**Hand-over after visiting the coastal lifeguard clubs**

The clubs want a drone that flies out to a swimmer in trouble, drops a buoy, lands on the water beside them and sends pictures until the boat arrives. Volunteers keep it running on a bench with hand tools. They and their sister clubs would take 60 a year.

What they need:

- **Payload:** their packed self-inflating buoy, 0.5 kg, hung by a loop of 2 mm cord and dropped on command. The buoy carries the swimmer; the drone doesn't have to.
- **Flight:** 12 minutes of hover on one charge, and it must hold its place in a 10 m/s wind. They own chargers for 29.6 V lithium packs.
- **Water:** it floats upright with its rotors stopped and the buoy still aboard. Salt spray, IP55, air up to 35 °C.
- **Pictures:** daylight and thermal. The view must turn all the way round without unwinding, and reach from the horizon to straight down.
- **Size:** it travels assembled in a trailer bay 1.8 m wide and 1.4 m long.
- **Mass:** no more than 7 kg ready to fly, without the buoy.
- **Handling:** one person may pick it up by one side, 65 N on that grip. On the slipway they lift the stern and push. Lines get made fast to it for towing and hoisting, and any one attachment must take a 130 N snatch.
- **Safety:** the crew must be able to cut every drive by hand, from outside.
- **Landings:** on water, or gently on level ground.
- **Price:** about €6,000 works cost each, and no more than €10,000 for tooling altogether.

How it is built, and by whom, is open.

The designer's answer:

## What 7 kg and 12 minutes ask for

I budget 6.55 kg, or 64.3 N; the buoy makes it 69.2 N. For a gentle landing I take three times that, 208 N, possibly all on one float. Wind and gusts call for about twice the weight in thrust.

Hover power falls as rotor diameter grows. The 1.8 m bay admits 18-inch rotors: with the front motors 1,159 mm apart, the craft is 1.62 m wide. With 15-inch rotors the same craft would need a fifth more power.

## Three rotors or four

| Choice | Taken | Rejected, and why |
|---|---|---|
| Lift and yaw | three rotors, the tail one tilting | four fixed rotors: a fourth motor, controller, rotor and pod to buy; yaw limited to 64 N × 1.19/51 m = 1.5 N m |
| Flotation | two floats 450 mm apart | one central hull: it blocks the camera's view down and the buoy's drop |
| Arms | aluminium profile | carbon tube: saves some 40 g per front arm, but costs more |
| Keeping water out | each unit sealed, shell drained | one sealed shell: every long seam would need a gasket |

The front arms sweep forward 15°, because camera and electronics pull the mass centre ahead. I estimate it 12 mm aft of the hub's middle, which puts 25 N on each front rotor and 14 N on the tail. Tilted 30°, the tail gives 14 × 0.5 × 0.6 = 4.2 N m of yaw. The front rotors turn opposite ways, so only the tail's own torque needs a standing tilt, about 2°.

With both front rotors at 51 N, trimmed thrust is 102/0.783 = 130 N: 2.0 times the weight, or 1.9 with the buoy.

## Carrying 51 N from an arm's end

Two 6 mm keel rails, 48 mm deep, with a plate above and below make the hub. The arms are eight-sided tube, 24 mm across flats with a 1 mm wall. At the socket's outer bolts a front arm sees 51 N × 401 mm = 20.5 N m; over 445 mm³ that is 46 MPa, low for 6063-T6.

Each front arm is bonded into a ribbed socket. Aluminium sleeves carry the bolts' squeeze past the nylon.

The tail arm sits on a hollow spindle in two bearings 94 mm apart. Full thrust loads the front one with 51 × 461/94 = 250 N and the rear one with 301 N. Tilting at the hub, not at the motor, keeps all three pods alike and the servo between the rails.

## What turns, and with what

| Axis | Needed | Available |
|---|---|---|
| Rotors | 25 N × 1.19/51 = 0.58 N m in hover | 0.85 N m rated, 1.19 peak |
| Tail tilt | 0.5 N m at about 13 m/s (estimate) | 0.5 rated, 1.5 peak, through 17:34 teeth |
| Camera tilt | 0.023 N m from grease and unbalance (estimate) | 0.04 N m rated |
| Camera pan | friction of bearings and slip ring; wind load to be tested | 0.04 N m rated |
| Buoy release | below the buoy's 5 N weight | 8 N rated |

A rubbing seal round the camera ball would take more torque than the small motor has, so a lip runs clear in a groove packed with soft grease. A slip ring allows endless pan. Tilt runs from 25° up to 90° down, with a pin as the end stop.

## Floats, legs and the slipway

Each float fills about 65 % of a 901 × 114 × 80 mm box, 5.3 litres. Together they lift 104 N. With some 0.07 m² of waterplane each, 2 × 0.07 × 0.225²/0.00655 = 1.1 m of metacentric radius, three times the craft's height, so it floats upright.

Two bent tubes, 15 × 1 mm, join hub and floats. If one float lands first, its front leg, nearer the mass centre, takes 208 × 110/200 = 114 N at 195 mm from the rail: 22.3 N m over 144 mm³, or 155 MPa, against about 240 for aged 6061.

Small bow wheels clear the ground when the craft is level and take over once the stern is lifted about 5°.

## Processes for 60 a year

The tooling limit rules out injection moulds for the many body pieces. Nylon powder printing needs no tools and forms bosses, lips and ducts in one piece with 1.2 mm walls. The floats justify the one real mould, and one shape serves both sides.

| Pieces | Material | Process |
|---|---|---|
| Floats | HDPE | rotomoulded, 2 mm wall |
| Shell, decks, pods, sockets, camera ball | PA12 | powder printed, painted |
| Rails, mounts, yoke, bearing blocks | 6061 | milled |
| Hub plates, tray, lid | 5052 | laser-cut; tray also bent |
| Arms | 6063 | sawn from profile, drilled |
| Cross struts | 6061 | bent as T4, welded to their feet, aged |
| Spindles, tail gear | 6061 | turned and milled; gear hobbed |

Motors, rotors, controllers, servo, release, cameras, battery and radio are bought.

## Current, heat and wires

The pack holds 29.6 V × 8 Ah = 237 Wh. Three motors at 35 A draw 105 A, so its plug is rated 120 A. Each controller's fins reach through the pod's floor into the rotor's wash. The radio, flight and gimbal modules, 8 W in all, hang on the electronics box's aluminium lid, which spreads their heat.

Leads run inside the arms. Those of the tail pass through the spindle and twist with it. Outside the electronics box and the camera, each unit connects by a sealed plug, so volunteers can change it without soldering. A latching switch on top of the nose holds the main switch on; pressing it cuts all drives. Its lead lies in a loop beside the battery, so the nose comes off with the switch still plugged in.

## Building and servicing it

Blocks, spindle and servo go together first, then rails with sockets, tail arm, lower plate, front arms and upper plate. Pods, landing gear and decks follow, then the cabin with tray and electronics, the camera, the nose and the battery. The canopy comes last, before the rotors. It lifts off alone after four screws, so a battery change needs a hex key.

## Check against the brief

| Target | Verdict |
|---|---|
| 0.5 kg buoy, dropped | met: release rated for 2 kg; the cord passes a 6 × 10 mm throat |
| 12 min hover | missed at 7 kg with the buoy in hot air, and not shown as modelled: 480 W ideal at an assumed 50 % efficiency is 960 W. Carrying the buoy throughout takes 960 × (69.2/64.3)^1.5 = 1,072 W: 13.3 min to an empty pack. At 7 kg and with the buoy, 12 minutes take 960 × (73.6/64.3)^1.5 × 0.2 = 235 Wh, where a 6.6 Ah pack would be empty after 10. That leaves next to nothing for the thrust the cages take, and at 35 °C thinner air makes it 235 × √(308/288) = 243 Wh, more than the pack holds. It needs a larger pack, with charge left for pictures afloat |
| 10 m/s wind | to be tested with the cages on: at 7 kg and with the buoy, thrust is only 130/73.6 = 1.8 times the weight, less what the cages take |
| Floats upright with buoy | met by calculation: 35 N to spare, or 30 N if the changes below bring the craft to 7 kg |
| IP55 | designed for, to be tested |
| 35 °C air | to be tested; I estimate 82 °C at modules good for 85 |
| Pictures | daylight and thermal, endless pan, level to straight down: met in movement; floats and legs hide part of the view aft, so the clubs must be asked whether turning the craft will do |
| 1.8 × 1.4 m | met: 1.62 × 1.23 m |
| 7 kg | 6.55 kg by estimate as modelled; open with the changes below |
| 65 N on one side | spread along the grip's 57 mm slot, the 6 mm strip sees 65 × 57/12/2.25 = 137 MPa, against 190; to be tested with a proof load |
| 130 N snatch | about 12 MPa in the eye's bridge; the weld to the float's wall is to be tested, and the legs' bending under a sideways pull worked out |
| Stern lifted and pushed | met: two bow wheels |
| Drives cut by hand | met: outside switch on the nose, (1,159 − 457)/2 = 351 mm from the front rotors' tips; at the shell's tail it would lie within 200 mm of the tail rotor's. As long as the rotors have no cages, the radio should still stop them first |
| Landings | legs met only if they land level, at 155 of 240 MPa. Bow first on one float, the front leg takes at least 208 N: 208 × 195/144 = 282 MPa, so it needs a thicker tube; hub and floats to be tested |
| 29.6 V chargers | met: eight cells of 3.7 V |
| Cost | not costed: pieces, labour and mould must be priced against €6,000 and €10,000 before release. Printed body pieces, aluminium arms, one float mould and three rotors instead of four serve it |

Weak spots, none of them settled:

- **Reserve buoyancy** is 50 % with the buoy, below the 80 % usual for seaplane floats, and one flooded float rolls the craft over. Larger floats would add mass, so the clubs must be asked if this reserve will do; foam inside must keep a holed float up. The cages and thicker plates will eat into this reserve: at 7 kg and with the buoy, 104/73.6 leaves 41 %.
- **The hub** is thin. With one front motor pulling alone, I estimate that its plates may start to yield between 17 and 45 N. In flight all three pull together; a proof load must settle it. Gusts make them pull unevenly, though, so both plates must first be thickened until they bear one motor's 51 N without yielding; the gauge has to be worked out.
- **The legs** have no tie or damper, so hard ground landings are out.
- **The rotors** have no guards. They must be stopped before anyone comes near. A swimmer may not wait for that, so each rotor needs a cage that keeps hands out; the bay leaves 90 mm for it on each side and 85 mm at each end. Its mass and lost thrust are still open, and so is the tail cage's load on the tilt servo, which has no rated torque to spare and must give way to a stronger one.
- **Full thrust** is for seconds; minutes of it would bring the power board near its limits. The flight controller must cap it at a time still to be worked out.

I haven't yet put the cages and thicker plates into the model that follows; together they have 7 − 6.55 = 0.45 kg to share. They may not fit into that; I must weigh them up before anything is ordered. The foam, thicker legs, stronger servo and larger pack aren't in the model either, and draw on the same 0.45 kg. I won't release it until all of them are in.

design.py (build123d, millimetres) builds the pieces and their assembly, and ends with product, the parts list, where each made piece names the folder of its shop programs. Its other words: bodies: what moves as one, the first standing still; joins: how the copies of a body hold; joints: a tree, each at 0 in the pose drawn; stops: copies that meet at the end of a range; couples: gears, screws, belts and cables; cables: drawn only; order: each copy with the way it comes from, and how far; show: about six seconds of the product at work; yearly: how many are made in a year; spec: the ratings, loads, sizes and flows of such a product; drives: what moves each axis; tools: tool points with their payload; balances: it walks, flies, swims or balances. Part 1 of 4:

FILE: design.py
"""OASIS water-rescue drone: three rotors, a tilting tail, a pan-and-tilt ball camera and two floats.

The nose points to -y, the keels lie on z = 0, and the three arms meet over the origin.
"""

import math
from functools import cache
from itertools import accumulate

from build123d import *


# Arms and rotors
ARM_Z, SWEEP = 229, 15
FRONT_REACH, TAIL_REACH = 600, 615
ARM_AF, ARM_WALL, ARM_CORNER = 24, 1, 1
ARM_PLAY, BOND = 0.5, 0.2  # play in the printed pieces round the tube, and the width of a glue line
ARM_ROOT, ARM_END = 39, 44  # the tube starts this far from the hub and ends this far from the motor
BAND_AT, BAND_W, CUFF_W, BAND_WALL, BAND_STUD = (285, 184), 5, 28, 0.8, (2.5, 0.6)  # from the motor's axis
POD_D, POD_TOP, POD_FLOOR, POD_WALL = 76, 28, -30, 1.2
POD_DRAIN, POD_DRAIN_D = (12, 22), 4  # a pipe from the motor's well through the controller's bay
POD_WEEP = (3, 5)  # a slot in the pipe's foot lets out the water that comes along the arm
SLEEVE_AF, SLEEVE_END, POD_BOSS = 28, 68, (45, 36)
PLUG_AF, PLUG_L, NECK_L, WIRE_BORE = 21.8, 28, 12, 12  # the motor mount
PLATFORM_D, PLATFORM_T, MOTOR_PCD = 43, 4, 25  # four M3 on the motor's 25 mm circle
PLUG_SCREWS, POD_SCREW_X, POD_SCREW_Z, POD_POST_Y = (50, 62), 38, 7, 17
MOTOR_D, MOTOR_H, PROP_HOLES, PROP_HUB_T = 55.6, 27, 12, 5
ESC, ESC_Z = (44, 22, 10), -25
SINK, FINS, FIN_PITCH, FIN = (42, 2), 11, 3.6, (1.2, 5)  # the controller's heat sink, of which only the fins' tips stand out of the pod
BLADE = [(7, 15, 4.6, 0, 2.5), (16, 15, 4.4, 8, 3), (32, 23, 4, 21, 5), (56, 35, 3.4, 22, 7), (85, 42, 3, 16, 7.5), (118, 41, 2.5, 12, 7.5),
         (152, 36, 2, 9.5, 7.5), (186, 29, 1.6, 8, 7.5), (212, 20, 1.2, 7, 7.5), (229, 7, 0.8, 6, 7.5)]  # radius, chord, thickness, pitch angle, height
PROP_ANGLES = (168, 108, 52)

# Hub
HUB_LOW, HUB_TOP, TOP_T, PLATE_T = 202, 250, 1.5, 1.2
RAIL_X, RAIL_T = 27, 6
RAIL_OUTLINE = [(-92, 0), (162, 0), (162, 48), (-60, 48), (-70, 22), (-92, 18)]
RAIL_WINDOWS = [(-28, 6, 6), (19, 37.5, 6), (69, 110, 6), (114, 145, 16)]  # from, to, sill
RAIL_WEB = 6
PLATE_SCREWS_Y, TRAY_SCREWS_Y, KEEL_SCREW_Y = (32, 90), (-52, -18, 128), -44
SOCKET_FROM, SOCKET_SLOPE, SOCKET_TO, SOCKET_WALL = 20, 207, 233, 1.2  # the end slopes from the second of these into the arm
SOCKET_SIDE, SOCKET_RIB = [(19, 0), (24, 22), (24, 38), (19, 48)], (2, 3)  # half width and height at each corner; a rib's thickness and rise
SOCKET_RIBS, SOCKET_BOLTS, BOLT_SPREAD = (43, 80, 117, 154, 191), (80, 199), 17.5  # one bolt through the tube's end, and a pair beside the tube
BOLT_SLEEVE, BOLT_BOSS_D, SOCKET_RELIEF = (8, 1), 10.8, 0.1  # metal sleeves take the bolts' squeeze off the nylon
ROOT_SCREWS, ROOT_Y, ROOT_T, INSERT_L = (46, 32), -11, 4, 8  # the socket's flange on the keel rail
WIRE_SLOT, WIRE_SLOT_Y, WIRE_COLLAR = (47, 24), -32, (0.4, 2)  # the collar's outside and inside, from the slot's edge
SONAR_Y, SONAR_D, SONAR_H, SONAR_EARS = -22, 20, 14, 15
RELEASE, RELEASE_Y, RELEASE_SCREWS = (40, 34, 14), 90, (12, -8)  # it drops the buoy, and lies well behind the sonar's beam
THROAT, PIN_AT, PIN_D, PIN_ENDS, PIN_STROKE = (6, 10, 9), (0, 12, 4.5), 3, (-8, 7), 10  # the buoy's loop hangs on a pin across the throat

# Tail drive
BLOCK_T, BLOCK_Y, BLOCK_SCREWS_Z = 9, (57, 157), (-11, 14)
DOWEL, DOWEL_Z, DOWEL_HOLE_L, BLOCK_WIRE, BLOCK_WIRE_D = (3, 10), 1.5, 6, (-10, 16), 6
GEAR_BEARING, TAIL_BEARING, BEARING_GRIP = (17, 26, 5), (20, 32, 7), 0.012  # 6803 and 6804, on m5 journals
SEAT_PLAY, SEAT_FLOAT = 0.02, 0.3  # the outer rings slide into H7 seats on retaining compound; the front one finds its own depth as the blocks are dowelled
MODULE, GEAR_TEETH, PINION_TEETH, BACKLASH = 0.8, 34, 17, 0.08
GEAR_Y, GEAR_W, GEAR_BORE, GEAR_HUB_D, GEAR_SCREW_Y = 44, 6, 16, 24.5, 53.3
PINION_W, SPLINE_D, SPLINE_ROOT, SPLINE_TEETH, SPLINE_PLAY = 7, 5.9, 5.4, 25, 0.04  # the servo's 25T spline
SPINDLE_BORE, SPINDLE_D, COLLAR_D, TAIL_ROOT, SPIGOT_L, SPIGOT_SCREWS = 12, 19.4, 23.5, 165, 60, (12, 48)
SERVO_CASE, SERVO_X, SERVO_DROP, SERVO_HOLES, SERVO_POST_L = (14, 29.5, 32.5), 7, 19.2, 18, 20
TAIL_TILT = 30
LEAD_IN = 0.4

# Floats and struts
FLOAT_X, FLOAT_Y, FLOAT_WALL, FLOAT_BLEND, DECK_Z = 225, 65, 2, 5, 80
HULL = [  # keel, bilge, flare, chine, shoulder and deck edge, each from bow to stern
    [(8, -410, 36), (12, -398, 27), (15, -372, 16), (17, -332, 7), (18, -265, 2), (18, -150, 0), (18, 0, 0), (18, 150, 3), (16, 262, 12), (13, 340, 29), (11, 392, 45), (9, 424, 55), (7, 438, 59)],
    [(7, -433, 44), (21, -422, 37), (34, -392, 24), (42, -343, 13), (45, -265, 10), (45, -150, 10), (45, 0, 10), (44, 150, 13), (38, 264, 23), (30, 345, 38), (24, 401, 52), (17, 436, 60), (8, 449, 64)],
    [(6, -440, 63), (19, -426, 50), (37, -396, 33), (47, -345, 22), (50, -265, 19), (51, -150, 19), (51, 0, 19), (49, 150, 22), (44, 265, 31), (35, 347, 46), (28, 404, 58), (20, 439, 66), (8, 453, 69)],
    [(6, -445, 77), (22, -434, 63), (41, -401, 43), (52, -347, 32), (56, -265, 29), (57, -150, 28), (57, 0, 28), (55, 150, 31), (50, 267, 40), (41, 349, 53), (33, 406, 64), (23, 442, 71), (9, 456, 73)],
    [(5, -443, 87), (17, -432, 81), (33, -401, 72), (45, -349, 71), (49, -265, 69), (49, -150, 69), (49, 0, 69), (47, 150, 69), (43, 267, 70), (36, 349, 73), (29, 406, 79), (20, 440, 82), (8, 453, 83)],
    [(4, -435, 94), (10, -426, 92), (20, -400, 85), (30, -349, 81), (32, -265, 79), (31, -150, 79), (30, 0, 79), (29, 150, 79), (26, 267, 79), (22, 348, 82), (18, 402, 87), (12, 432, 89), (6, 443, 89)],
]
STRUT_Y, STRUT_Z, STRUT_D, STRUT_WALL = (-72, 128), 205, 15, 1
STRUT_SLOPE, STRUT_KNEE_Z, STRUT_BEND = 42, 110, 40
STRUT_END_Z = 69  # the leg stands in a pocket of the deck
STRUT_HIP_X = FLOAT_X - (STRUT_Z - STRUT_KNEE_Z) / math.tan(math.radians(STRUT_SLOPE))
CAP_SCREWS, CAP_GAP, CAP_T, CAP_EYE = 12, 0.5, 6.5, -13.5
FOOT, FOOT_T, FOOT_EDGE, FOOT_BOSS_D, FOOT_BLEND, FOOT_H, FOOT_SCREWS, FOOT_BORE = (38, 56), 5, 3, 21, 3, 10, 21, 15.2
BOSS_D, BOSS_L, BOSS_FLANGE, BOSS_THREAD = 9, 11, (14, 1.5), 9  # blind spin-weld bosses, each flush in a seat of the mould
DRAIN_Y, DRAIN_D = 345, 10  # the mould's vent, which then takes a drain plug
STEM_SEAM, STEM_SEAM_FROM = (0.8, 0.4), (-400, 74)
EYE_Y, EYE_Z, EYE, EYE_T = 168, 39, (28, 13), 6
WHEEL_Y, WHEEL_Z, WHEEL_D, WHEEL_W, WHEEL_EDGE, AXLE_D = -398, 30, 34, 18, 2, 4
WHEEL_GROOVES, WHEEL_GROOVE = (4.5, 9, 13.5), (1.1, 0.8)
WELL, WELL_Y, WELL_ROOF, WELL_SCREW_Y = (30, 56), -391, 52, -371

# Shell
SHELL_WALL, LAP_WALL, SEAM = 1.2, 2.8, 0.3
SHELL_BLENDS = (2.5, 2.5, 0, 0, 0)  # at each crease; brim and brow are crisp
SHELL = [  # floor edge, waist, brim, foot and edge of the crown, each from nose to tail
    [(7, -273, 256), (20, -264, 256), (37, -236, 255), (52, -195, 255), (57, -120, 255), (58, -20, 255), (57, 70, 255), (52, 135, 255), (36, 170, 255), (10, 180, 255)],
    [(8, -283, 281), (23, -275, 283), (40, -253, 288), (58, -206, 296), (67, -120, 300), (68, -20, 302), (66, 70, 298), (59, 140, 286), (40, 176, 275), (12, 186, 272)],
    [(8, -281, 288), (22, -273, 291), (38, -252, 299), (55, -205, 314), (65, -120, 325), (66, -20, 328), (64, 70, 323), (57, 140, 308), (39, 175, 293), (11, 183, 288)],
    [(6, -263, 298), (16, -257, 300), (28, -239, 306), (42, -201, 318), (51, -120, 330), (53, -20, 334), (52, 70, 331), (47, 137, 320), (33, 168, 306), (9, 175, 301)],
    [(4, -252, 319), (12, -247, 320), (23, -231, 323), (35, -197, 331), (40, -120, 346), (39, -20, 351), (38, 70, 349), (35, 130, 340), (24, 156, 331), (7, 163, 328)],
]
NOSE_SEAM = [(-187, 245), (-194, 262), (-185, 292), (-170, 321), (-167, 326), (-161, 336), (-150, 365)]
CHEEK_SEAM = [(-194, 262), (-114, 262)]
WAIST_SEAM = [(-88, 305), (-20, 306), (70, 302), (140, 291), (200, 276)]
CHIN_NOTCH = [(-276, 250), (-264, 258), (-231, 265), (-220, 250)]
CHIN_SCALLOP = [((54, -224, 256), 18), ((29, -270, 249), 10)]  # centre and radius of its round rear end, and of its tip
CANOPY_SCREWS, CANOPY_SEAT = [(56, -84, 317), (56, 18, 316)], 6  # where canopy and post meet, and the heads' height over it
CANOPY_WAY = (0, 0.6, 1)  # the canopy lifts off alone, along its slanted seams
NOSE_SCREW, GNSS_SCREWS, GNSS_Z, GNSS_SEAT = (38, -202), [(24, -192), (22, -171)], 322, 330.5
WINDOW, WINDOW_AT, WINDOW_SLOPE = (29, 31, 68), (0, -210, 326), 15  # width in front and behind, and length; the middle of its front edge
VENT, VENT_AT = (6, 56), (14, -100)
MEMBRANE_T, MEMBRANE_LAP, MEMBRANE_DROP = 0.3, 3, 3.2  # a membrane on a flat seat under each vent lets air pass, and no water
SCOOP_OUTLET, SCOOP_OUTLET_AT = (6, 20), (0, 151)  # behind the battery
FLOOR_DRAINS = [(49, 30), (-49, 30), (0, 160)]
SCOOP = [(50, 13, 33, 367), (126, 21, 36, 363), (148, 20, 35, 353), (164, 16, 30, 338), (174, 10, 20, 318)]  # y, half width at the top and at the shoulder, top
SCOOP_SIDE, SCOOP_HEM, SCOOP_SCREW = 21, 310, (13, 134, 343)
SCOOP_LIP, SCOOP_PROW = [(85, 340), (99, 370)], [(2.5, 79), (42, 123)]  # the mouth's raked edge from the side, and the roof's point from above
SPLITTER = [(55, 345), (85, 370), (146, 370), (146, 330)]
SIDE_RAIL = [(69, -185, 296.5), (71.5, -120, 303), (72.5, -50, 307), (72, 30, 306), (69, 100, 299), (64, 156, 291)]
DRUM_AT, DRUM_D, DRUM_X = (60, 158, 280), 30, 74
NOSE_BLOCK = [(-227, 61, 289, 300), (-182, 76, 289, 305), (-165, 80, 290, 305)]  # y, outer face, bottom, top
BLOCK_SCREWS, RAIL_PIN = [(60, -212, 294.5), (63, -192, 296)], (69, -180, 305)
SWITCH_AT, SWITCH_WALL, SWITCH_L = (0, -228), 6, 13  # on top of the nose, ahead of its window
WING = [(50, -174, 128, 4, 23), (150, -142, 58, 5, 17), (245, -112, -8, 6, 10)]  # x, front, rear, height at the edge and at the crest
FAIRING = [(48, -196, 134, 2, 31), (92, -156, 95, 1, 15)]
PANEL = [(90, -122), (207, -88), (207, -22), (90, 52)]
WING_SCREWS, WING_SEAT = [(94, -142), (203, -106), (203, 4), (94, 74)], 4
HANDLE, HANDLE_AT = (11, 56), (229, -56)

# Inside the shell
TRAY_Z, TRAY_W, TRAY_FLANGE, TRAY_FROM, TRAY_TO = 260, 92, 12, -198, 140
PRONG, OUTRIGGER = [(42, -206), (34, -213), (31, -236), (19, -266), (12.5, -266)], [(35, -185), (28, -231)]  # the box's outriggers hold up the tray's prongs
BATTERY, BATTERY_Y, PAD_T, STRAP_Y, STRAP_W = (72, 166, 58), 63, 3, (32, 108), 20
STOP_X, STOP_T, STOP_TOP, COMPASS = (12, 32), 2, 294, (16, 16, 8)
BOX, BOX_Y, BOX_WALL, BOX_POSTS, BOX_POST_D, BOX_EARS = (84, 124, 41.5), -124, 1.6, (76, 116), 7.6, 45
GASKET_T, GASKET_GAP, LEDGE = 3, 2, 2.5  # the lid seats on the wall and squeezes the foam by a third
BOARD, BOARD_R, BOARD_Y, BOARD_Z, BOARD_HOLES = (66, 104, 1.6), 4, -128, 268, (58, 96)
OUTLET_PITCH, OUTLET_Y, PAD_PITCH, BATTERY_PADS, PILOT_PADS = 17, -100, 7.2, (6, -126), [(-28, -96), (-28, -92)]
PANEL_SOCKETS = {  # in the box's rear wall: height, body, length inside and outside, and half the span of the screws
    "Battery plug": (292.5, (26, 11), 9, 8, 18), "Motor plug": (275, (38, 10), 8, 6, 22.5)}
SOCKET_FLANGE_T, POLE_PITCH = 2.5, 6
PLUGS = {  # body and keyed tongue, each as width, height and length
    "Battery plug": ((26, 14, 16), (22, 8, 12)), "Motor plug": ((40, 12, 10), (35, 7, 10)), "Loom plug": ((14, 14, 16), (7, 7, 7)), "Camera plug": ((9.5, 9.5, 14), (6, 6, 6)),
    "Plus plug": ((5.4, 5.4, 5.5), (3.6, 3.6, 7)), "Minus plug": ((5.4, 5.4, 5.5), (4.2, 3, 7)), "Phase plug": ((5.4, 14, 5.5), (3.6, 11, 7)), "Signal plug": ((4.6, 4.6, 5.5), (2.8, 2.8, 4))}
PLUG_GRIP, LOOM_AT, LOOM_COLLAR, LOOM_ARM = 0.04, (27, -84), 9, (22, 9)  # the loom plugs' outlets: length, and height over the socket
BATTERY_D, POWER_D, SIGNAL_D, CAMERA_D = 5.5, 3.4, 1.6, 4
STACK, MODULES_AT = 30.5, [(-19, -122), (19, -122), (0, -161)]  # flight controller, gimbal controller and radio, on the 30.5 mm M3 pattern
ANTENNA_AT, BREATHER_Z = (0, -92), 286
MOUNTS, MOUNT_H = [(17, -260), (24, -200)], 12  # the camera hangs under the front pair, and the rear pair steadies it

# Camera
BALL_AT, BALL_R, BALL_CORE, BALL_RIM, BALL_END, BALL_WALL = (0, -263, 193), 38.5, 21, 7, 54, 1.4
FACE_Y, BEZEL_T, LENS_D, TURRET_D, BEZEL_PCD = -39, 1.4, 30, 42.6, 37
SENSOR_D, RANGER_LOBE_D, FLARE_LINES, FLARE_SINK = 27, 26, 36, 0.3  # each turret flares out until it runs into the ball, aimed this far under its skin
ZOOM_PORT, RANGER_PORT, THERMAL_PORT, LAMP_PORT = (32, -12), (25, 16), (-35, 4), (-19, -27)
ZOOM_DASH, ZOOM_DASH_AT = (14, 1.2, 0.4), (43, -35, 10)
END_PCD, END_SEAT = 31, 1.5
YOKE_D, YOKE_T, STEM_W, STEM_TOP, STEM_SCREWS = 74, 12, 26, 41, 8.5
YOKE_WINDOW, YOKE_BORE, STEM_BORE, STEM_BORE_L = (22, 31), 14, 8, 25
LABYRINTH_D, GROOVE, LIP = 69.2, (2.5, 1.2), (1.2, 1.7)  # a lip on each half runs clear in a groove of the yoke, which is packed with soft waterproof grease (NLGI 1)
WEIGHT_D, WEIGHT_L, WEIGHT_AT = 14, 22, (10, 26.5, 3)  # they balance the sensors about the tilt axis
GIMBAL_D, GIMBAL_H, STATOR_PCD, ROTOR_PCD, FLANGE_D, FLANGE_T = 35, 14, 24, 19, 26, 3
GIMBAL_BORE, STATOR_PILOT, PILOT_PLAY = 7, 3, 0.04  # the tilt axis runs in the motor's own bearings; stator and spindle are piloted
TILT_FLANGE_T, TILT_END, TILT_FLAT, TILT_HUB_BORE, TILT_HUB_T, WEB_T = 2, -18, 2, 5, 6, 2
NECK_TOP, NECK_SCREWS = STEM_TOP + FLANGE_T + GIMBAL_H + 3, (24, 44)
NECK_LIP, NECK_SKIRT = (18.3, 40), (27, 42.5)  # radius and height; the underside rises outward, so that the turrets pass when the camera looks up
SLIP_D, SLIP_FLANGE, SLIP_L, SLIP_STUB = 6.4, (12, 1), 13, (6.2, 6)  # a capsule slip ring in the pan motor's bore
TILT_RANGE = (-25, 90)
STOP_PIN, STOP_PIN_AT, STOP_PIN_GRIP = (3, 20), (27, 317.5), 0.015  # radius and angle of the tilt stop, in a spoke of the yoke
STOP_LUG, TILT_OVERRUN = (5, 6), 5  # the lug meets the pin this far past straight down
LATTICE_ENDS, LATTICE_H, LATTICE_BAYS, LATTICE_BAR, LATTICE_T, LATTICE_CLIP = [(8, -215), (20, -62)], 21, 9, 1.8, 2, (15, -67)  # the open rail that carries the camera's cable
GUARD, GUARD_SCREW = [(-50, 203), (-60, 232), (-47, 250)], (18, -51)
CAMERA_SOCKET, CAMERA_SOCKET_AT = (10, 8), (0, 46, 54)  # in the neck, from the ball's middle

TRAY_TOP = TRAY_Z + PLATE_T
LID_Z = TRAY_TOP + BOX[2]
BATTERY_FRONT, BATTERY_REAR = BATTERY_Y - BATTERY[1] / 2, BATTERY_Y + BATTERY[1] / 2
GIMBAL_PLATE_Z = TRAY_TOP + MOUNT_H
WING_Z = HUB_TOP + TOP_T
CAMERA_LEAD_Z = HUB_TOP - (LATTICE_H - LATTICE_BAR - CAMERA_D) / 2
PITCH = {2.5: 0.45, 3: 0.5, 4: 0.7, 6: 1}
UP, DOWN = (Align.CENTER, Align.CENTER, Align.MIN), (Align.CENTER, Align.CENTER, Align.MAX)
SIDES = (1, -1)


# Features that many pieces share

def facing(origin, way, x_dir=None):
    """A place whose z points that way."""
    return Location(Plane(origin, x_dir, way) if x_dir else Plane(origin, z_dir=way))


def polar(radius, angle):
    return radius * math.cos(math.radians(angle)), radius * math.sin(math.radians(angle))


def ring_of(diameter, count, first=0):
    return [polar(diameter / 2, first + 360 * k / count) for k in range(count)]


def corners_of(size, y=0):
    return [(i * size[0] / 2, y + j * size[1] / 2) for i in SIDES for j in SIDES]


def both_sides(points):
    return [(side * p[0], *p[1:]) for side in SIDES for p in points]


def closed(half):
    """An outline from its right half."""
    return [*half, *[(-x, y) for x, y in reversed(half)]]


def boss(d, height):
    Cylinder(d / 2, height, align=UP)


def bore(d, depth):
    Cylinder(d / 2, depth, align=DOWN, mode=Mode.SUBTRACT)


def tapped(d, depth, runout=2):
    """A blind thread with its tap drill running on."""
    bore(d, depth)
    bore(d - PITCH[d], depth + runout)


def outline(points, radius=0, plane=Plane.XY, grow=0):
    """A polygon with rounded corners."""
    with BuildSketch() as sketch:
        Polygon(*points, align=None)
        if radius:
            fillet(sketch.vertices(), radius)
        if grow:
            offset(amount=grow)
    face = sketch.face()
    return plane * (face if face.normal_at().Z > 0 else -face)


def octagon(across, radius=0, plane=Plane.XY):
    return outline(ring_of(across / math.cos(math.pi / 8), 8, 22.5), radius, plane)


def hexagon(across):
    return outline(ring_of(across / math.cos(math.pi / 6), 6, 30))


def tongue(plug, grip=0):
    """A plug's tongue, or its room in the socket; one cut corner is the key."""
    width, height, length = PLUGS[plug][1]
    x, y, key = (width + grip) / 2, (height + grip) / 2, min(width, height) / 3
    return upright(outline([(-x, -y), (x, -y), (x, y - key), (x - key, y), (-x, y)]), -length, 0)


def socket_for(plug, place):
    add(place * tongue(plug), mode=Mode.SUBTRACT)


def turned(profile, axis=Axis.Z):
    """Revolves (radius, length) points about z, x or y."""
    points = [{"Z": (r, 0, s), "X": (s, r, 0), "Y": (r, s, 0)}["XYZ"[tuple(axis.direction).index(1)]] for r, s in profile]
    revolve(Face(Wire.make_polygon(points)), axis)


def across(points, half=100):
    """A side view (y, z), drawn right across the product."""
    return Solid.extrude(outline(points, plane=Plane.YZ.offset(-half)), (2 * half, 0, 0))


def upright(face, low, high):
    return Solid.extrude(Pos(0, 0, low) * face, (0, 0, high - low))


def annulus(d, width, start, end):
    """A ring about z, given by its middle diameter."""
    with BuildSketch() as ring:
        Circle((d + width) / 2)
        Circle((d - width) / 2, mode=Mode.SUBTRACT)
    return upright(ring.face(), min(start, end), max(start, end))


def mirrored(part, plane=Plane.YZ):
    with BuildPart() as other:
        add(mirror(part, plane, mode=Mode.PRIVATE))
    return other.part


def fair(points, steps):
    """A line from bow to stern that leaves and meets the centre almost square."""
    ends = [Vector(1, 0.3, 0) * (points[1] - points[0]).length / (steps[1] - steps[0]), Vector(-1, 0.3, 0) * (points[-1] - points[-2]).length / (steps[-1] - steps[-2])]
    return Edge.make_spline(points, ends, parameters=steps, scale=False)


def inset(lines, steps, wall):
    """The crease lines of the same body, one wall further in."""
    moved = []
    for j, line in enumerate(lines):
        edge, row = fair(line, steps), []
        for i, p in enumerate(line):
            along, run = edge.tangent_at(p), line[min(i + 1, len(line) - 1)] - line[max(i - 1, 0)]
            lid = Vector(0, -run.Z, run.Y).normalized()
            below = along.cross(p - lines[j - 1][i]).normalized() if j else -lid
            above = along.cross(lines[j + 1][i] - p).normalized() if j + 1 < len(lines) else lid
            row.append(p - (below + above) * wall / (1 + below.dot(above)))
        moved.append(row)
    return moved


def skin(creases, widths, wall=0):
    """A symmetric body planked between crease lines, each blended over its width; with wall, the room inside it."""
    lines = [[Vector(p) for p in line] for line in creases]
    steps = [0, *accumulate(math.dist(a, b) for a, b in zip(creases[2], creases[2][1:]))]
    if wall:
        lines, widths = inset(lines, steps, wall), [width and max(width - wall / 3, 1) for width in widths]

    def loop(points):
        side, (bow, stern) = fair(points, steps), [Edge.make_line(p, (-p.X, p.Y, p.Z)) for p in (points[0], points[-1])]
        return [side, stern, side.mirror(Plane.YZ), bow]

    def set_back(line, toward, blend):
        return [p + (q - p) * min(blend / (q - p).length, 0.4) for p, q in zip(line, toward)]

    def middle(line):
        spine = [Vector(0, p.Y, p.Z) for p in line]
        return [spine[1], (spine[1] + spine[2]) / 2, *spine[2:-2], (spine[-2] + spine[-3]) / 2, spine[-2]]

    rows, blends = [middle(lines[0]), *lines, middle(lines[-1])], []
    for below, line, above, width in zip(rows, rows[1:], rows[2:], widths):
        start, end = set_back(line, below, width), set_back(line, above, width)
        blends.append([loop(start), loop([(a + 2 * p + b) / 4 for a, p, b in zip(start, line, end)]), loop(end)] if width else [loop(line)])
    faces = [Face.make_surface_from_curves(rim[0], rim[2]) for rim in (blends[0][0], blends[-1][-1])]
    faces += [face for loops in blends if loops[1:] for face in Shell.make_loft([Wire(edges) for edges in loops]).faces()]
    faces += [Face.make_surface_from_curves(a, b) for low, high in zip(blends, blends[1:]) for a, b in zip(low[-1], high[0])]
    return Solid(Shell(faces))


@cache
def hull(wall=0):
    return skin(HULL, [FLOAT_BLEND] * len(HULL), wall)


@cache
def shell(wall=0):
    return skin(SHELL, SHELL_BLENDS, wall)


def on_skin(body, inside, way, x_dir=None, lift=0):
    """The place where a line from inside leaves the body, z along the normal."""
    point, normal = max(body.find_intersection_points(Axis(inside, way)), key=lambda hit: hit[0].dot(Vector(way)))
    along = Vector(x_dir) - normal * normal.dot(Vector(x_dir)) if x_dir else None
    return facing(point + normal * lift, normal, along)


# Floats

FEET = [(0, y - FLOAT_Y) for y in STRUT_Y]
FLOAT_BOSSES = [*[Location((0, y + side * FOOT_SCREWS, DECK_Z)) for _, y in FEET for side in SIDES], facing((0, WELL_SCREW_Y, WELL_ROOF), (0, 0, -1))]


def foot_outline(grow=0):
    with BuildSketch() as sketch:
        SlotOverall(FOOT[1] + 2 * grow, FOOT[0] + 2 * grow, rotation=90)
    return sketch.face()


def drain_seat(lift=0):
    return on_skin(hull(), (0, DRAIN_Y, 60), (0, 0, -1), (0, 1, 0), lift)


def boss_seat(wall):
    """The dimple that takes a boss's flange; with wall, the skin under it."""
    r, depth = BOSS_FLANGE[0] / 2 + 0.3, BOSS_FLANGE[1]
    with BuildPart() as seat:
        turned([(0, 1 + wall), (r + 0.3 + wall, 1 + wall), (r + 0.3 + wall, 0.5 - wall / 2), (r + wall / 8, -depth - wall), (0, -depth - wall)])
    return seat.part


def foot_pad(wall):
    """The flat seat of a foot; inside the float the skin runs smoothly over its step."""
    return Solid.make_loft([(Pos(0, 0, z - wall) * foot_outline(grow)).outer_wire() for z, grow in ((DECK_Z - 2, 1 + 3 * wall), (DECK_Z, 1 - 2 * wall))], ruled=True)


@cache
def float_body(wall=0):
    """The float as its mould has it; with wall, its inside."""
    with BuildPart() as body:
        add(hull(wall))
        if not wall:
            (width, depth), (y, z) = STEM_SEAM, STEM_SEAM_FROM
            add(across([(y, z), (y, z + 30), (y - 60, z + 30), (y - 60, z)], width / 2) - hull(depth), mode=Mode.SUBTRACT)
        for _, y in FEET:
            add(Pos(0, y) * foot_pad(wall))
            with BuildPart(mode=Mode.SUBTRACT) as pocket:
                with Locations((0, y, STRUT_END_Z - 1 - wall)):
                    Cone(STRUT_D / 2 + 1.2 + wall, STRUT_D / 2 + 2.2 + wall, 20, align=UP)
                fillet(pocket.faces().sort_by(Axis.Z)[0].edges(), 1 + wall)
        with BuildPart(mode=Mode.SUBTRACT) as well:
            with BuildSketch(Plane.XY.offset(WELL_ROOF + wall)):
                with Locations((0, WELL_Y)):
                    RectangleRounded(WELL[0] + 2 * wall, WELL[1] + 2 * wall, 5 + wall)
            extrude(amount=-WELL_ROOF, taper=-1)
            fillet(well.faces().sort_by(Axis.Z)[-1].edges(), 2 + wall)
        with Locations(*FLOAT_BOSSES):
            add(boss_seat(wall), mode=Mode.SUBTRACT)
    return body.part


def make_float():
    with BuildPart() as hollow:
        add(float_body())
        add(float_body(FLOAT_WALL), mode=Mode.SUBTRACT)
        with Locations(drain_seat(1)):
            bore(DRAIN_D, 6)
        with Locations(*FLOAT_BOSSES):
            bore(BOSS_D, 6)
    return hollow.part


def make_line_eye():
    length, height = EYE
    with BuildPart() as eye:
        with BuildSketch() as sketch:
            add(outline([(-length / 2, 0), (length / 2, 0), (length / 2 - 3, height), (3 - length / 2, height)]))
            fillet(sketch.vertices().group_by(Axis.Y)[-1], 8)
            with Locations((0, height / 2 - 1)):
                SlotOverall(length - 13, 6, mode=Mode.SUBTRACT)
        extrude(amount=EYE_T)
    return eye.part


def eye_places():
    """Eyes for towing, hoisting and lashing: two on each side, one on the stem and one under the stern."""
    seats = [on_skin(hull(), (0, end * EYE_Y, EYE_Z), (side, 0, 0), (0, 1, 0), 0.1) for side in SIDES for end in SIDES]
    seats += [on_skin(hull(), (0, -400, 59), (0, -1, 0), (0, 0, 1), 0.1), on_skin(hull(), (0, 385, 60), (0, 0, -1), (0, 1, 0), 0.1)]
    return [seat * Rot(90, 0, 0) * Pos(0, 0, -EYE_T / 2) for seat in seats]


def make_wheel_well():
    """Its origin is the middle of the axle."""
    roof, middle = WELL_ROOF - WHEEL_Z, WELL_Y - WHEEL_Y
    with BuildPart() as well:
        with BuildSketch(Plane.XY.offset(roof)):
            with Locations((0, middle)):
                RectangleRounded(WELL[0] - 1.4, WELL[1] - 1.4, 5)
        extrude(amount=-40)
        chamfer(well.faces().sort_by(Axis.Z)[-1].edges(), 1.6)
        add(across([(-24, 30), (-24, 12), (-10, -3), (-2, -8), (14, -10), (38, -14), (38, 30)], 20), mode=Mode.INTERSECT)
        with Locations((0, 0, WHEEL_D / 2 + 2)):
            Box(WHEEL_W + 1, WHEEL_D + 3, 50, align=DOWN, mode=Mode.SUBTRACT)
        with Locations(facing((20, 0, 0), (1, 0, 0))):
            bore(AXLE_D + 0.3, 40)  # the float's pocket keeps the axle in
        with Locations((0, WELL_SCREW_Y - WHEEL_Y, roof)):
            bore(4.5, 40)
        with BuildSketch(Plane.XY.offset(roof - 4)):  # hollow behind the wheel
            with Locations((0, WELL_SCREW_Y - WHEEL_Y - 0.5)):
                RectangleRounded(WELL[0] - 5, 12.5, 3.5)
        extrude(amount=-40, mode=Mode.SUBTRACT)
    return well.part


def make_wheel():
    with BuildPart() as wheel:
        boss(WHEEL_D, WHEEL_W)
        fillet(wheel.edges().filter_by(GeomType.CIRCLE), WHEEL_EDGE)
        width, depth = WHEEL_GROOVE
        for z in WHEEL_GROOVES:
            with BuildSketch(Plane.XY.offset(z - width / 2)):
                Circle(WHEEL_D)
                Circle(WHEEL_D / 2 - depth, mode=Mode.SUBTRACT)
            extrude(amount=width, mode=Mode.SUBTRACT)
        Hole((AXLE_D + 0.2) / 2)
    return wheel.part


def make_cross_strut():
    """Two legs in one tube; its origin is the middle of the cross bar."""
    knee, end = STRUT_KNEE_Z - STRUT_Z, STRUT_END_Z - STRUT_Z
    with BuildPart() as strut:
        with BuildLine(Plane.XZ) as path:
            FilletPolyline(*closed([(FLOAT_X, end), (FLOAT_X, knee), (STRUT_HIP_X, 0)]), radius=STRUT_BEND)
        with BuildSketch(Plane((FLOAT_X, 0, end))):
            Circle(STRUT_D / 2)
            Circle(STRUT_D / 2 - STRUT_WALL, mode=Mode.SUBTRACT)
        sweep(path=path.wire())
    return strut.part


def make_foot():
    with BuildPart() as foot:
        extrude(foot_outline(), FOOT_T)
        fillet(foot.faces().sort_by(Axis.Z)[-1].edges(), FOOT_EDGE)
        boss(FOOT_BOSS_D, FOOT_H)
        fillet(foot.faces().filter_by(Plane.XY).sort_by(Axis.Z)[1].inner_wires()[0].edges(), FOOT_BLEND)
        Hole(FOOT_BORE / 2)
        chamfer(foot.faces().sort_by(Axis.Z)[-1].inner_wires()[0].edges(), LEAD_IN)
        with Locations(*[(0, side * FOOT_SCREWS) for side in SIDES]):
            Hole(4.5 / 2)
    return foot.part


def make_strut_cap():
    """Its origin is the strut's axis; the eye takes a lanyard."""
    top = HUB_LOW - CAP_GAP - STRUT_Z
    with BuildPart() as cap:
        with BuildSketch() as sketch:
            with Locations((0, top - CAP_T / 2)):
                RectangleRounded(2 * CAP_SCREWS + 10, CAP_T, 1)
            with Locations((0, -11.5)):
                SlotOverall(14, 10, rotation=90)
            fillet([v for v in sketch.vertices() if abs(v.Y - top + CAP_T) < 0.01 and abs(v.X) < 6], 3)
            Circle(STRUT_D / 2, mode=Mode.SUBTRACT)
            with Locations((0, CAP_EYE)):
                Circle(2.25, mode=Mode.SUBTRACT)
        extrude(amount=RAIL_T)
        with Locations(*[facing((side * CAP_SCREWS, top, RAIL_T / 2), (0, 1, 0)) for side in SIDES]):
            bore(3.4, CAP_T)
    return cap.part


# Hub

RAIL_H = HUB_TOP - HUB_LOW
BLOCK_MIDDLES = (BLOCK_Y[0] + BLOCK_T / 2, BLOCK_Y[1] - BLOCK_T / 2)
RAIL_HOLES = [(y, ARM_Z + z - HUB_LOW) for y in BLOCK_MIDDLES for z in BLOCK_SCREWS_Z]
RAIL_FACE = RAIL_X + RAIL_T / 2
ROOT_HOLES = [(ROOT_Y + y, z) for y, z in corners_of(ROOT_SCREWS, RAIL_H / 2)]
RAIL_DOWELS = [(y, ARM_Z + DOWEL_Z - HUB_LOW) for y in BLOCK_MIDDLES]
CAP_Y = [y + side * CAP_SCREWS for y in STRUT_Y for side in SIDES]
RAIL_THROUGH = [(y, RAIL_H, 1) for y in PLATE_SCREWS_Y + TRAY_SCREWS_Y[1:]] + [(y, 0, -1) for y in PLATE_SCREWS_Y]  # M3 into the windows
RAIL_BLIND = [(TRAY_SCREWS_Y[0], RAIL_H, 1)] + [(y, 0, -1) for y in (KEEL_SCREW_Y, *CAP_Y)]  # M3 in the solid edges
ARM_BOLTS = [(SOCKET_BOLTS[0], 0), *[(SOCKET_BOLTS[1], side * BOLT_SPREAD) for side in SIDES]]


def along_arm(points):
    """Points along and beside the left arm, as seen from above."""
    return [tuple((Rot(0, 0, -SWEEP) * Pos(*point)).position)[:2] for point in points]


BOLTS = along_arm(ARM_BOLTS)


def make_keel_rail():
    """Drawn flat: x runs aft, y up from the lower edge."""
    with BuildPart() as rail:
        with BuildSketch():
            add(outline(RAIL_OUTLINE, 5.5))
            with Locations(*[(y, STRUT_Z - HUB_LOW - 5) for y in STRUT_Y]):
                SlotCenterToCenter(10, STRUT_D, rotation=90, mode=Mode.SUBTRACT)
            for start, end, sill in RAIL_WINDOWS:
                with Locations(((start + end) / 2, (sill + RAIL_H - RAIL_WEB) / 2)):
                    RectangleRounded(end - start, RAIL_H - RAIL_WEB - sill, 5.5, mode=Mode.SUBTRACT)
        extrude(amount=RAIL_T)
        with Locations(*RAIL_HOLES):
            Hole(3.4 / 2)
        with Locations(*RAIL_DOWELS):
            Hole(DOWEL[0] / 2)
        with Locations(*ROOT_HOLES):
            Hole(4.5 / 2)
        with Locations(*[facing((y, z, RAIL_T / 2), (0, way, 0)) for y, z, way in RAIL_THROUGH]):
            bore(3, RAIL_WEB + 2)
        with Locations(*[facing((y, z, RAIL_T / 2), (0, way, 0)) for y, z, way in RAIL_BLIND]):
            tapped(3, 8)
    return rail.part


def wire_slot(inset=0):
    with BuildSketch() as slot:
        with Locations((0, WIRE_SLOT_Y)):
            RectangleRounded(WIRE_SLOT[0] - 2 * inset, WIRE_SLOT[1] - 2 * inset, 5 - inset)
    return slot.face()


def handle_slot(side=1, grow=0):
    x, y = HANDLE_AT
    return outline([(side * x + u, y + v) for u, v in closed([(HANDLE[0] / 2, -HANDLE[1] / 2), (HANDLE[0] / 2, HANDLE[1] / 2)])], 4, grow=grow)


def make_upper_plate():
    """It ties the arms together and reaches out under the side decks, whose edges the craft is lifted by."""
    with BuildPart() as plate:
        with BuildSketch():
            add(outline(closed([(33, -76), (88, -153), (241, -108), (241, -11), (99, 83), (76, 166), (58, 166), (33, 140)]), 6))
            for side in SIDES:
                for window in ([(38, -68), (86, -134), (168, -120), (168, -55), (38, -19)], [(35, -1), (168, -35), (168, 27), (106, 67), (35, 67)], [(35, 75), (90, 81), (69, 156), (35, 129)],
                               [(177, -106), (214, -96), (214, -82), (177, -82)], [(177, -26), (214, -26), (214, -10), (177, 8)]):
                    add(outline([(side * x, y) for x, y in window], 6), mode=Mode.SUBTRACT)
                add(handle_slot(side, 0.5), mode=Mode.SUBTRACT)
            with Locations((0, 22), (0, 97)):
                RectangleRounded(40, 66, 8, mode=Mode.SUBTRACT)
            add(wire_slot(), mode=Mode.SUBTRACT)
        extrude(amount=TOP_T)
        with Locations(*both_sides([(RAIL_X, y) for y in PLATE_SCREWS_Y + TRAY_SCREWS_Y] + [LATTICE_CLIP, GUARD_SCREW])):
            Hole(3.4 / 2)
        with Locations(*both_sides(WING_SCREWS)):
            Hole(4.2 / 2)  # M3 clinch nuts
        with Locations(*both_sides(BOLTS)):
            Hole(5.4 / 2)  # M4 clinch nuts
    return plate.part


def make_lower_plate():
    inner, outer = SOCKET_BOLTS
    with BuildPart() as plate:
        with BuildSketch():
            tip = along_arm([(outer + 8, way * (BOLT_SPREAD + 6.5)) for way in (-1, 1)])
            add(outline(closed([(90, -52), *tip, (90, 0), (33, 40), (33, RELEASE_Y + 20)]), 6))
            for side in SIDES:
                for window in (along_arm([(inner + 14, -15), (outer - 10, -14), (outer - 10, 14), (inner + 14, 14)]), [(37, -41), (60, -41), (64, 5), (37, 24)]):
                    add(outline([(side * x, y) for x, y in window], 5), mode=Mode.SUBTRACT)
            with Locations((0, GEAR_Y + GEAR_W / 2)):  # room for the pinion, too narrow for a finger
                SlotOverall(36, 9, mode=Mode.SUBTRACT)
            with Locations((0, RELEASE_Y + PIN_AT[1] - 1)):  # way for the buoy's loop
                RectangleRounded(THROAT[0] + 2, THROAT[1], 2, mode=Mode.SUBTRACT)
        extrude(amount=PLATE_T)
        with Locations(*both_sides([(RAIL_X, y) for y in (KEEL_SCREW_Y, *PLATE_SCREWS_Y)] + [(SONAR_EARS, SONAR_Y), *shifted([RELEASE_SCREWS], 0, RELEASE_Y)])):
            Hole(3.4 / 2)
        with Locations(*both_sides(BOLTS)):
            Hole(4.5 / 2)
        with Locations((0, SONAR_Y)):
            Hole(SONAR_D / 2 - 1)
    return plate.part


def make_bolt_sleeve():
    with BuildPart() as sleeve:
        boss(BOLT_SLEEVE[0], RAIL_H)
        Hole(BOLT_SLEEVE[0] / 2 - BOLT_SLEEVE[1])
    return sleeve.part


def socket_section(x, wall=0, rise=0):
    """The housing's flat sides; with wall, the room inside them; with rise, a rib on them."""
    low, high = SOCKET_RELIEF + wall, RAIL_H - SOCKET_RELIEF - wall
    return outline(closed([(y + rise - wall, HUB_LOW - ARM_Z + min(max(z, low), high)) for y, z in SOCKET_SIDE]), plane=Plane.YZ.offset(x))


def socket_body(wall=0):
    """A straight housing, and an end whose eight faces slope onto those of the arm."""
    flat = (ARM_AF + ARM_PLAY) / 2 + SOCKET_WALL + LEAD_IN - 1.2 * wall
    side = flat * math.tan(math.pi / 8)
    mouth = outline(closed([(side, -flat), (flat, -side), (flat, side), (side, flat)]), plane=Plane.YZ.offset(SOCKET_TO))
    return Solid.make_loft([face.outer_wire() for face in (socket_section(SOCKET_FROM, wall), socket_section(SOCKET_SLOPE - wall, wall), mouth)], ruled=True)


@cache
def make_arm_socket_left():
    """x runs out along the arm from the middle of the hub."""
    rail = Rot(0, 0, SWEEP) * facing((RAIL_FACE, 0, HUB_LOW - ARM_Z), (1, 0, 0), (0, 1, 0))
    thick, rise = SOCKET_RIB
    with BuildPart() as socket:
        add(socket_body())
        for x in SOCKET_RIBS:
            extrude(socket_section(x, rise=rise), thick / 2, both=True)
        for start, end in zip(SOCKET_RIBS, (*SOCKET_RIBS[1:], SOCKET_TO - 11)):  # hollow between the ribs
            cell = Solid.make_box(end - start - thick, 80, 80, Plane((start + thick / 2, -40, -40)))
            add(socket_body(SOCKET_WALL) & cell, mode=Mode.SUBTRACT)
        with Locations(*[(x, y, HUB_LOW - ARM_Z + SOCKET_RELIEF) for x, y in ARM_BOLTS]):
            boss(BOLT_BOSS_D, RAIL_H - 2 * SOCKET_RELIEF)
        extrude(socket_section(SOCKET_BOLTS[1], SOCKET_WALL / 2), BOLT_SLEEVE[0] / 2 - 0.5, both=True)  # the tube bears here, between the outer bolts
        with BuildSketch(Plane(rail)):
            with Locations((ROOT_Y, RAIL_H / 2)):
                RectangleRounded(ROOT_SCREWS[0] + 12, RAIL_H - 1, 6)
        extrude(amount=ROOT_T)
        with Locations(*[rail * Pos(*hole) for hole in ROOT_HOLES]):
            boss(10, INSERT_L + 3)
            with Locations((0, 0, INSERT_L + 1)):
                bore(5, INSERT_L + 1)
        split(bisect_by=Plane(rail))
        extrude(octagon(ARM_AF + ARM_PLAY, plane=Plane.YZ.offset(ARM_ROOT)), SOCKET_TO, mode=Mode.SUBTRACT)
        loft([octagon(ARM_AF + ARM_PLAY + 2 * k, plane=Plane.YZ.offset(SOCKET_TO - LEAD_IN + k)) for k in (0, 1)], mode=Mode.SUBTRACT)
        with Locations(facing((ARM_ROOT, 0, 0), (1, 0, 0))):
            bore(ARM_AF - 3, ARM_ROOT)
        with Locations(*ARM_BOLTS):
            Hole(BOLT_SLEEVE[0] / 2 + BOND / 2)
    return socket.part


def make_arm_socket_right():
    return mirrored(make_arm_socket_left(), Plane.XZ)


# Tail drive

BLOCK_W = 2 * RAIL_X - RAIL_T
BLOCK_SPAN = (HUB_LOW + 1 - ARM_Z, HUB_TOP - 0.5 - ARM_Z)


def seat_block(bearing, spare_depth=0):
    """The seat opens toward +z."""
    low, high = BLOCK_SPAN
    with BuildPart() as block:
        with BuildSketch():
            with Locations((0, (low + high) / 2)):
                RectangleRounded(BLOCK_W, high - low, 2)
        extrude(amount=-BLOCK_T)
        bore(bearing[1] + SEAT_PLAY, bearing[2] + spare_depth)
        chamfer(block.faces().sort_by(Axis.Z)[-1].inner_wires()[0].edges(), LEAD_IN)
        Hole(bearing[1] / 2 - 1.5)
        with Locations(*[facing((side * BLOCK_W / 2, z, -BLOCK_T / 2), (side, 0, 0)) for side in SIDES for z in BLOCK_SCREWS_Z]):
            tapped(3, 7.5)
        with Locations(*[facing((side * BLOCK_W / 2, DOWEL_Z, -BLOCK_T / 2), (side, 0, 0)) for side in SIDES]):
            bore(DOWEL[0], DOWEL_HOLE_L)
    return block.part


def make_bearing_block():
    return seat_block(TAIL_BEARING)


def make_servo_block():
    with BuildPart() as block:
        add(seat_block(GEAR_BEARING, SEAT_FLOAT))
        with Locations(*both_sides([(SERVO_HOLES, -SERVO_DROP)])):
            Hole(3 / 2)
        with Locations(BLOCK_WIRE):  # the release's lead and plug pass here
            Hole(BLOCK_WIRE_D / 2)
    return block.part


GEAR_JOURNAL, TAIL_JOURNAL = [(bearing[0] + BEARING_GRIP) / 2 for bearing in (GEAR_BEARING, TAIL_BEARING)]
SPINDLE_SHOULDER = BLOCK_Y[0] + GEAR_BEARING[2]  # each inner ring is pressed home against a shoulder
SPINDLE = [(GEAR_BORE / 2 - 0.52, GEAR_Y), (GEAR_BORE / 2 - 0.02, GEAR_Y + 0.5), (GEAR_BORE / 2 - 0.02, BLOCK_Y[0]),
           (GEAR_JOURNAL, BLOCK_Y[0] + 0.6), (GEAR_JOURNAL, SPINDLE_SHOULDER), (SPINDLE_D / 2, SPINDLE_SHOULDER), (SPINDLE_D / 2, BLOCK_Y[1] - BLOCK_T - 2),
           (TAIL_JOURNAL, BLOCK_Y[1] - BLOCK_T), (TAIL_JOURNAL, BLOCK_Y[1]), (COLLAR_D / 2, BLOCK_Y[1]), (COLLAR_D / 2, TAIL_ROOT)]
SPINDLE_FLAT = (GEAR_BORE / 2 - 0.6, 5)  # height and width of the set screw's flat


def make_tail_spindle():
    """z runs aft from the middle of the hub; +x is its top. The tail arm is bonded over all eight flats of its spigot."""
    with BuildPart() as spindle:
        turned([(0, GEAR_Y), *SPINDLE, (0, TAIL_ROOT)])
        extrude(octagon(PLUG_AF, 1.5, Plane.XY.offset(TAIL_ROOT)), SPIGOT_L)
        chamfer(spindle.faces().sort_by(Axis.Z)[-1].edges(), 2 * LEAD_IN)
        with Locations((0, 0, TAIL_ROOT + SPIGOT_L)):
            bore(SPINDLE_BORE, TAIL_ROOT + SPIGOT_L)
        with Locations((SPINDLE_FLAT[0] + 2, 0, GEAR_SCREW_Y)):
            Box(4, GEAR_BORE, SPINDLE_FLAT[1], mode=Mode.SUBTRACT)
        with Locations(*[facing((0, side * PLUG_AF / 2, TAIL_ROOT + s), (0, side, 0)) for s in SPIGOT_SCREWS for side in SIDES]):
            bore(3, 7)
    return spindle.part


def involute_teeth(teeth):
    """A spur gear's outline, with a tooth on +x."""
    pitch = MODULE * teeth / 2
    base, root, tip = pitch * math.cos(math.radians(20)), pitch - 1.25 * MODULE, pitch + MODULE

    def half_angle(r):
        roll = math.acos(min(base / r, 1))
        return math.degrees((math.pi * MODULE / 2 - BACKLASH) / (2 * pitch) + math.tan(math.radians(20)) - math.radians(20) - math.tan(roll) + roll)

    radii = [max(base, root) + (tip - max(base, root)) * k / 4 for k in range(5)]
    with BuildSketch() as sketch:
        with BuildLine():
            for k in range(teeth):
                at = 360 * k / teeth
                for way in SIDES:
                    Spline([polar(r, at + way * half_angle(r)) for r in radii])
                    if root < base:
                        Line(polar(root, at + way * half_angle(base)), polar(base, at + way * half_angle(base)))
                CenterArc((0, 0), tip, at - half_angle(tip), 2 * half_angle(tip))
                CenterArc((0, 0), root, at + half_angle(root), 360 / teeth - 2 * half_angle(root))
        make_face()
    return sketch.face()


GEAR_L = BLOCK_Y[0] - GEAR_Y

def make_tail_gear():
    with BuildPart() as gear:
        extrude(involute_teeth(GEAR_TEETH), GEAR_W, dir=(0, 0, 1))
        boss(GEAR_HUB_D, GEAR_L - 0.6)
        boss(SPINDLE_D, GEAR_L)
        Hole(GEAR_BORE / 2)
        with Locations(facing((GEAR_HUB_D / 2, 0, GEAR_SCREW_Y - GEAR_Y), (1, 0, 0))):
            bore(3, 6)
    return gear.part


def spline(play=0):
    corners = 2 * SPLINE_TEETH
    return [polar(((SPLINE_D, SPLINE_ROOT)[k % 2] + play) / 2, 360 * k / corners) for k in range(corners)]


def make_servo_pinion():
    with BuildPart() as pinion:
        extrude(involute_teeth(PINION_TEETH), PINION_W, dir=(0, 0, 1))
        extrude(outline(spline(SPLINE_PLAY)), PINION_W, mode=Mode.SUBTRACT)
    return pinion.part


# Arms and pods

FRONT_ARM_L, TAIL_ARM_L = FRONT_REACH - ARM_END - ARM_ROOT, TAIL_REACH - ARM_END - TAIL_ROOT
FRONT_ARM_HOLES = [(SOCKET_BOLTS[0] - ARM_ROOT, (0, 0, way), BOLT_SLEEVE[0] + BOND) for way in SIDES] + [(FRONT_ARM_L + ARM_END - x, (0, 0, -1), 3.2) for x in PLUG_SCREWS]  # along, face, size
TAIL_ARM_HOLES = [(s, (0, side, 0), 3.2) for s in SPIGOT_SCREWS for side in SIDES] + [(TAIL_ARM_L + ARM_END - x, (0, 0, -1), 3.2) for x in PLUG_SCREWS]


def arm_tube(length, holes):
    with BuildPart() as arm:
        extrude(octagon(ARM_AF, ARM_CORNER, Plane.YZ), length)
        extrude(octagon(ARM_AF - 2 * ARM_WALL, ARM_CORNER / 2, Plane.YZ), length, mode=Mode.SUBTRACT)
        for x, way, d in holes:
            with Locations(facing(Vector(x, 0, 0) + Vector(way) * ARM_AF / 2, way)):
                bore(d, 3)
    return arm.part


def make_front_arm():
    return arm_tube(FRONT_ARM_L, FRONT_ARM_HOLES)


def make_tail_arm():
    return arm_tube(TAIL_ARM_L, TAIL_ARM_HOLES)


def arm_ring(width):
    with BuildPart() as ring:
        extrude(octagon(ARM_AF + 2 * (BOND + BAND_WALL), 2, Plane.YZ), width)
        extrude(octagon(ARM_AF + 2 * BOND, ARM_CORNER, Plane.YZ), width, mode=Mode.SUBTRACT)
    return ring.part


def make_arm_band():
    with BuildPart() as band:
        add(arm_ring(BAND_W))  # a bonded ring for the line round the tube, which a groove would notch
        with Locations(*[facing((BAND_W / 2, side * (ARM_AF / 2 + BOND + BAND_WALL), 0), (0, side, 0)) for side in SIDES]):
            Cone(BAND_STUD[0] / 2, BAND_STUD[0] / 3, BAND_STUD[1], align=UP)  # rivet heads
    return band.part


def make_arm_cuff():
    return arm_ring(CUFF_W)


MOUNT_TOP = PLUG_AF / 2


def mount_plan(length, grow=0):
    """The platform and its neck, from above."""
    with BuildSketch() as plan:
        Circle(PLATFORM_D / 2)
        Rectangle(length, PLUG_AF, align=(Align.MAX, Align.CENTER))
        fillet([v for v in plan.vertices() if 1 - length < v.X < -1], 8)
        if grow:
            offset(amount=grow)
    return plan.face()


def make_motor_mount():
    """Its origin is where the motor's axis meets the arm's; the arm lies toward -x."""
    with BuildPart() as mount:
        add(upright(mount_plan(ARM_END), MOUNT_TOP - PLATFORM_T, MOUNT_TOP))
        with Locations((NECK_L / 2 - ARM_END, 0, 0)):
            Box(NECK_L, PLUG_AF, PLUG_AF)
        extrude(octagon(PLUG_AF, 1.5, Plane.YZ.offset(-ARM_END)), -PLUG_L)
        chamfer(mount.faces().sort_by(Axis.X)[0].edges(), 2 * LEAD_IN)
        with Locations(facing((-ARM_END - PLUG_L, 0, 0), (-1, 0, 0))):
            bore(WIRE_BORE, PLUG_L + NECK_L)
        with Locations((0, 0, MOUNT_TOP)):
            bore(WIRE_BORE, PLATFORM_T)  # clearance for the motor's shaft
            with Locations(*ring_of(MOTOR_PCD, 4, 45)):
                bore(3.4, PLATFORM_T)
            with Locations(*[(0, side * POD_POST_Y) for side in SIDES]):
                bore(2.5, PLATFORM_T)
        with Locations(*[facing((-x, 0, -MOUNT_TOP), (0, 0, -1)) for x in PLUG_SCREWS]):
            bore(3, 8)
        with Locations(*[facing((-POD_SCREW_X, side * MOUNT_TOP, way * POD_SCREW_Z), (0, side, 0)) for side in SIDES for way in SIDES]):
            tapped(2.5, 6, 1.3)
    return mount.part


POD_INSIDE = POD_FLOOR + POD_WALL
POD_SEAT_Y, POD_POST_SEAT = 14, MOUNT_TOP - PLATFORM_T - 2.5


def sink_section():
    """A base under the controller, a foot at each end, and fins that reach through the pod's floor into the rotor's wash."""
    (width, base), (thick, high) = SINK, FIN
    foot = POD_INSIDE - ESC_Z
    fins = [(x + u, z) for x in ((k - (FINS - 1) / 2) * FIN_PITCH for k in range(FINS)) for u, z in ((-thick / 2, -base), (-thick / 2, -base - high), (thick / 2, -base - high), (thick / 2, -base))]
    end = [(width / 2 - thick, -base), (width / 2 - thick, foot), (width / 2, foot), (width / 2, 0)]
    return [*fins, *closed(end)]


def make_heat_sink():
    """z runs along the fins; the controller lies on y = 0."""
    with BuildPart() as sink:
        extrude(outline(sink_section()), ESC[1])
    return sink.part


@cache
def make_pod_half_a():
    """The half on +y, in the motor mount's frame; its seams close on a bead of silicone."""
    r, wall, bulkhead = POD_D / 2, POD_WALL, MOUNT_TOP - BOND
    with BuildPart() as pod:
        with BuildSketch(Plane.XZ):
            with BuildLine():
                Polyline((r - 6, POD_TOP), (0, POD_TOP), (0, POD_FLOOR), (r - 7, POD_FLOOR), (r - 1, -20), (r, 12))
                SagittaArc((r, 12), (r - 6, POD_TOP), 0.7)
            make_face()
        revolve(axis=Axis.Z)
        with BuildSketch(Plane.YZ.offset(-20)):
            Ellipse(POD_BOSS[0] / 2, POD_BOSS[1] / 2)
        extrude(amount=21 - ARM_END)
        chamfer(pod.faces().sort_by(Axis.X)[0].edges(), 2.5)
        extrude(outline(corners_of((SLEEVE_AF, SLEEVE_AF))[:2] + corners_of((SLEEVE_AF, SLEEVE_AF))[:1:-1], 4, Plane.YZ.offset(-SLEEVE_END)), 30)
        inside = [(0, POD_INSIDE), (r - 7 - wall / 2, POD_INSIDE), (r - 1 - wall, -19.5), (r - wall, 11.5), (r - 6.3 - wall, POD_TOP - 2), (MOTOR_D / 2 + 1.2, POD_TOP - 2), (MOTOR_D / 2 + 1.2, POD_TOP), (0, POD_TOP)]
        revolve(outline(inside, plane=Plane.XZ), Axis.Z, mode=Mode.SUBTRACT)
        with BuildSketch(Plane.XY.offset(bulkhead)):  # it shuts the controller's bay off from the motor
            Circle(r - wall / 2)
            add(mount_plan(ARM_END, BOND), mode=Mode.SUBTRACT)
            with Locations((PLATFORM_D / 2, 0)):  # the phase wires are sealed in here
                Rectangle(9, 10, mode=Mode.SUBTRACT)
        extrude(amount=-1)
        with Locations((*POD_DRAIN, bulkhead)):
            Cylinder(POD_DRAIN_D / 2 + 1, bulkhead - POD_FLOOR, align=DOWN)
            bore(POD_DRAIN_D, bulkhead - POD_FLOOR)
        with Locations((*POD_DRAIN, POD_INSIDE)):
            Box(POD_DRAIN_D, *POD_WEEP, align=(Align.MIN, Align.CENTER, Align.MIN), mode=Mode.SUBTRACT)
        with Locations((-POD_SCREW_X, MOUNT_TOP + 2, 0)):
            Box(10, 4, 22)
        with Locations((-ARM_END - 0.2, 0, 0)):
            Box(20, PLUG_AF, PLUG_AF + 0.6, align=(Align.MIN, Align.CENTER, Align.CENTER), mode=Mode.SUBTRACT)
        extrude(octagon(ARM_AF + ARM_PLAY, plane=Plane.YZ.offset(0.2 - ARM_END)), -30, mode=Mode.SUBTRACT)
        with Locations((0, POD_POST_Y, POD_INSIDE)):  # post up to the mount
            boss(8.4, MOUNT_TOP - PLATFORM_T - POD_INSIDE)
        cradle = ESC_Z + ESC[2] - POD_INSIDE
        for end in SIDES:  # cradle for the motor controller
            with Locations((end * (ESC[0] / 2 - 0.5), ESC[1] / 2 - 0.5, POD_INSIDE)):
                Box(5, 5, cradle + 2, align=UP)
        with Locations((0, 0, POD_INSIDE)):
            Box(ESC[0] + 2.8, ESC[1] + 2.8, ESC_Z + 3 - POD_INSIDE, align=UP)  # the controller is sealed into this rim
            Box(ESC[0] + 0.4, ESC[1] + 0.4, cradle + 0.2, align=UP, mode=Mode.SUBTRACT)
            Box(FINS * FIN_PITCH - 1.2, ESC[1] + 0.4, POD_WALL, align=DOWN, mode=Mode.SUBTRACT)  # window for the fins
        with Locations((0, POD_POST_Y, MOUNT_TOP)):
            bore(2.8, 10)
        with Locations((0, POD_POST_Y, POD_POST_SEAT)):
            bore(5.8, 40)
        with Locations(*[facing((-POD_SCREW_X, POD_SEAT_Y, way * POD_SCREW_Z), (0, 1, 0)) for way in SIDES]):
            bore(2.8, 6)
            Cylinder(2.6, 12, align=UP, mode=Mode.SUBTRACT)
        with Locations(*[(-x, 0, -10) for x in PLUG_SCREWS]):
            bore(6.6, 6)
        split(bisect_by=Plane.XZ, keep=Keep.BOTTOM)
    return pod.part


def make_pod_half_b():
    return mirrored(make_pod_half_a(), Plane.XZ)


# Shell and side decks

def shifted(line, y=0, z=0):
    return [(a + y, b + z) for a, b in line]


def ahead_of(seam):
    return across([(-300, 240), (seam[0][0], 240), *seam, (seam[-1][0], 380), (-300, 380)])


def below(seam):
    return across([(-300, 240), (-300, seam[0][1]), *seam, (220, seam[-1][1]), (220, 240)])


def lapped(own, lap, core):
    """A piece of the shell: the wall within own, a lip under its neighbour within lap, and a doubled edge outside core."""
    body = (shell() & own).fuse(shell(SHELL_WALL + SEAM) & lap)
    return body.cut(shell(SHELL_WALL) & core).cut(shell(LAP_WALL))


CANOPY_POSTS = [facing(p, (p[0], 0, 0), (0, 1, 0)) for p in both_sides(CANOPY_SCREWS)]
TRAY_BOLTS = both_sides([(RAIL_X, y) for y in TRAY_SCREWS_Y])
BOX_SCREWS = corners_of(BOX_POSTS, BOX_Y)
STOP_Y = BATTERY_REAR + SEAM
FLOOR_Z = SHELL[0][4][2]
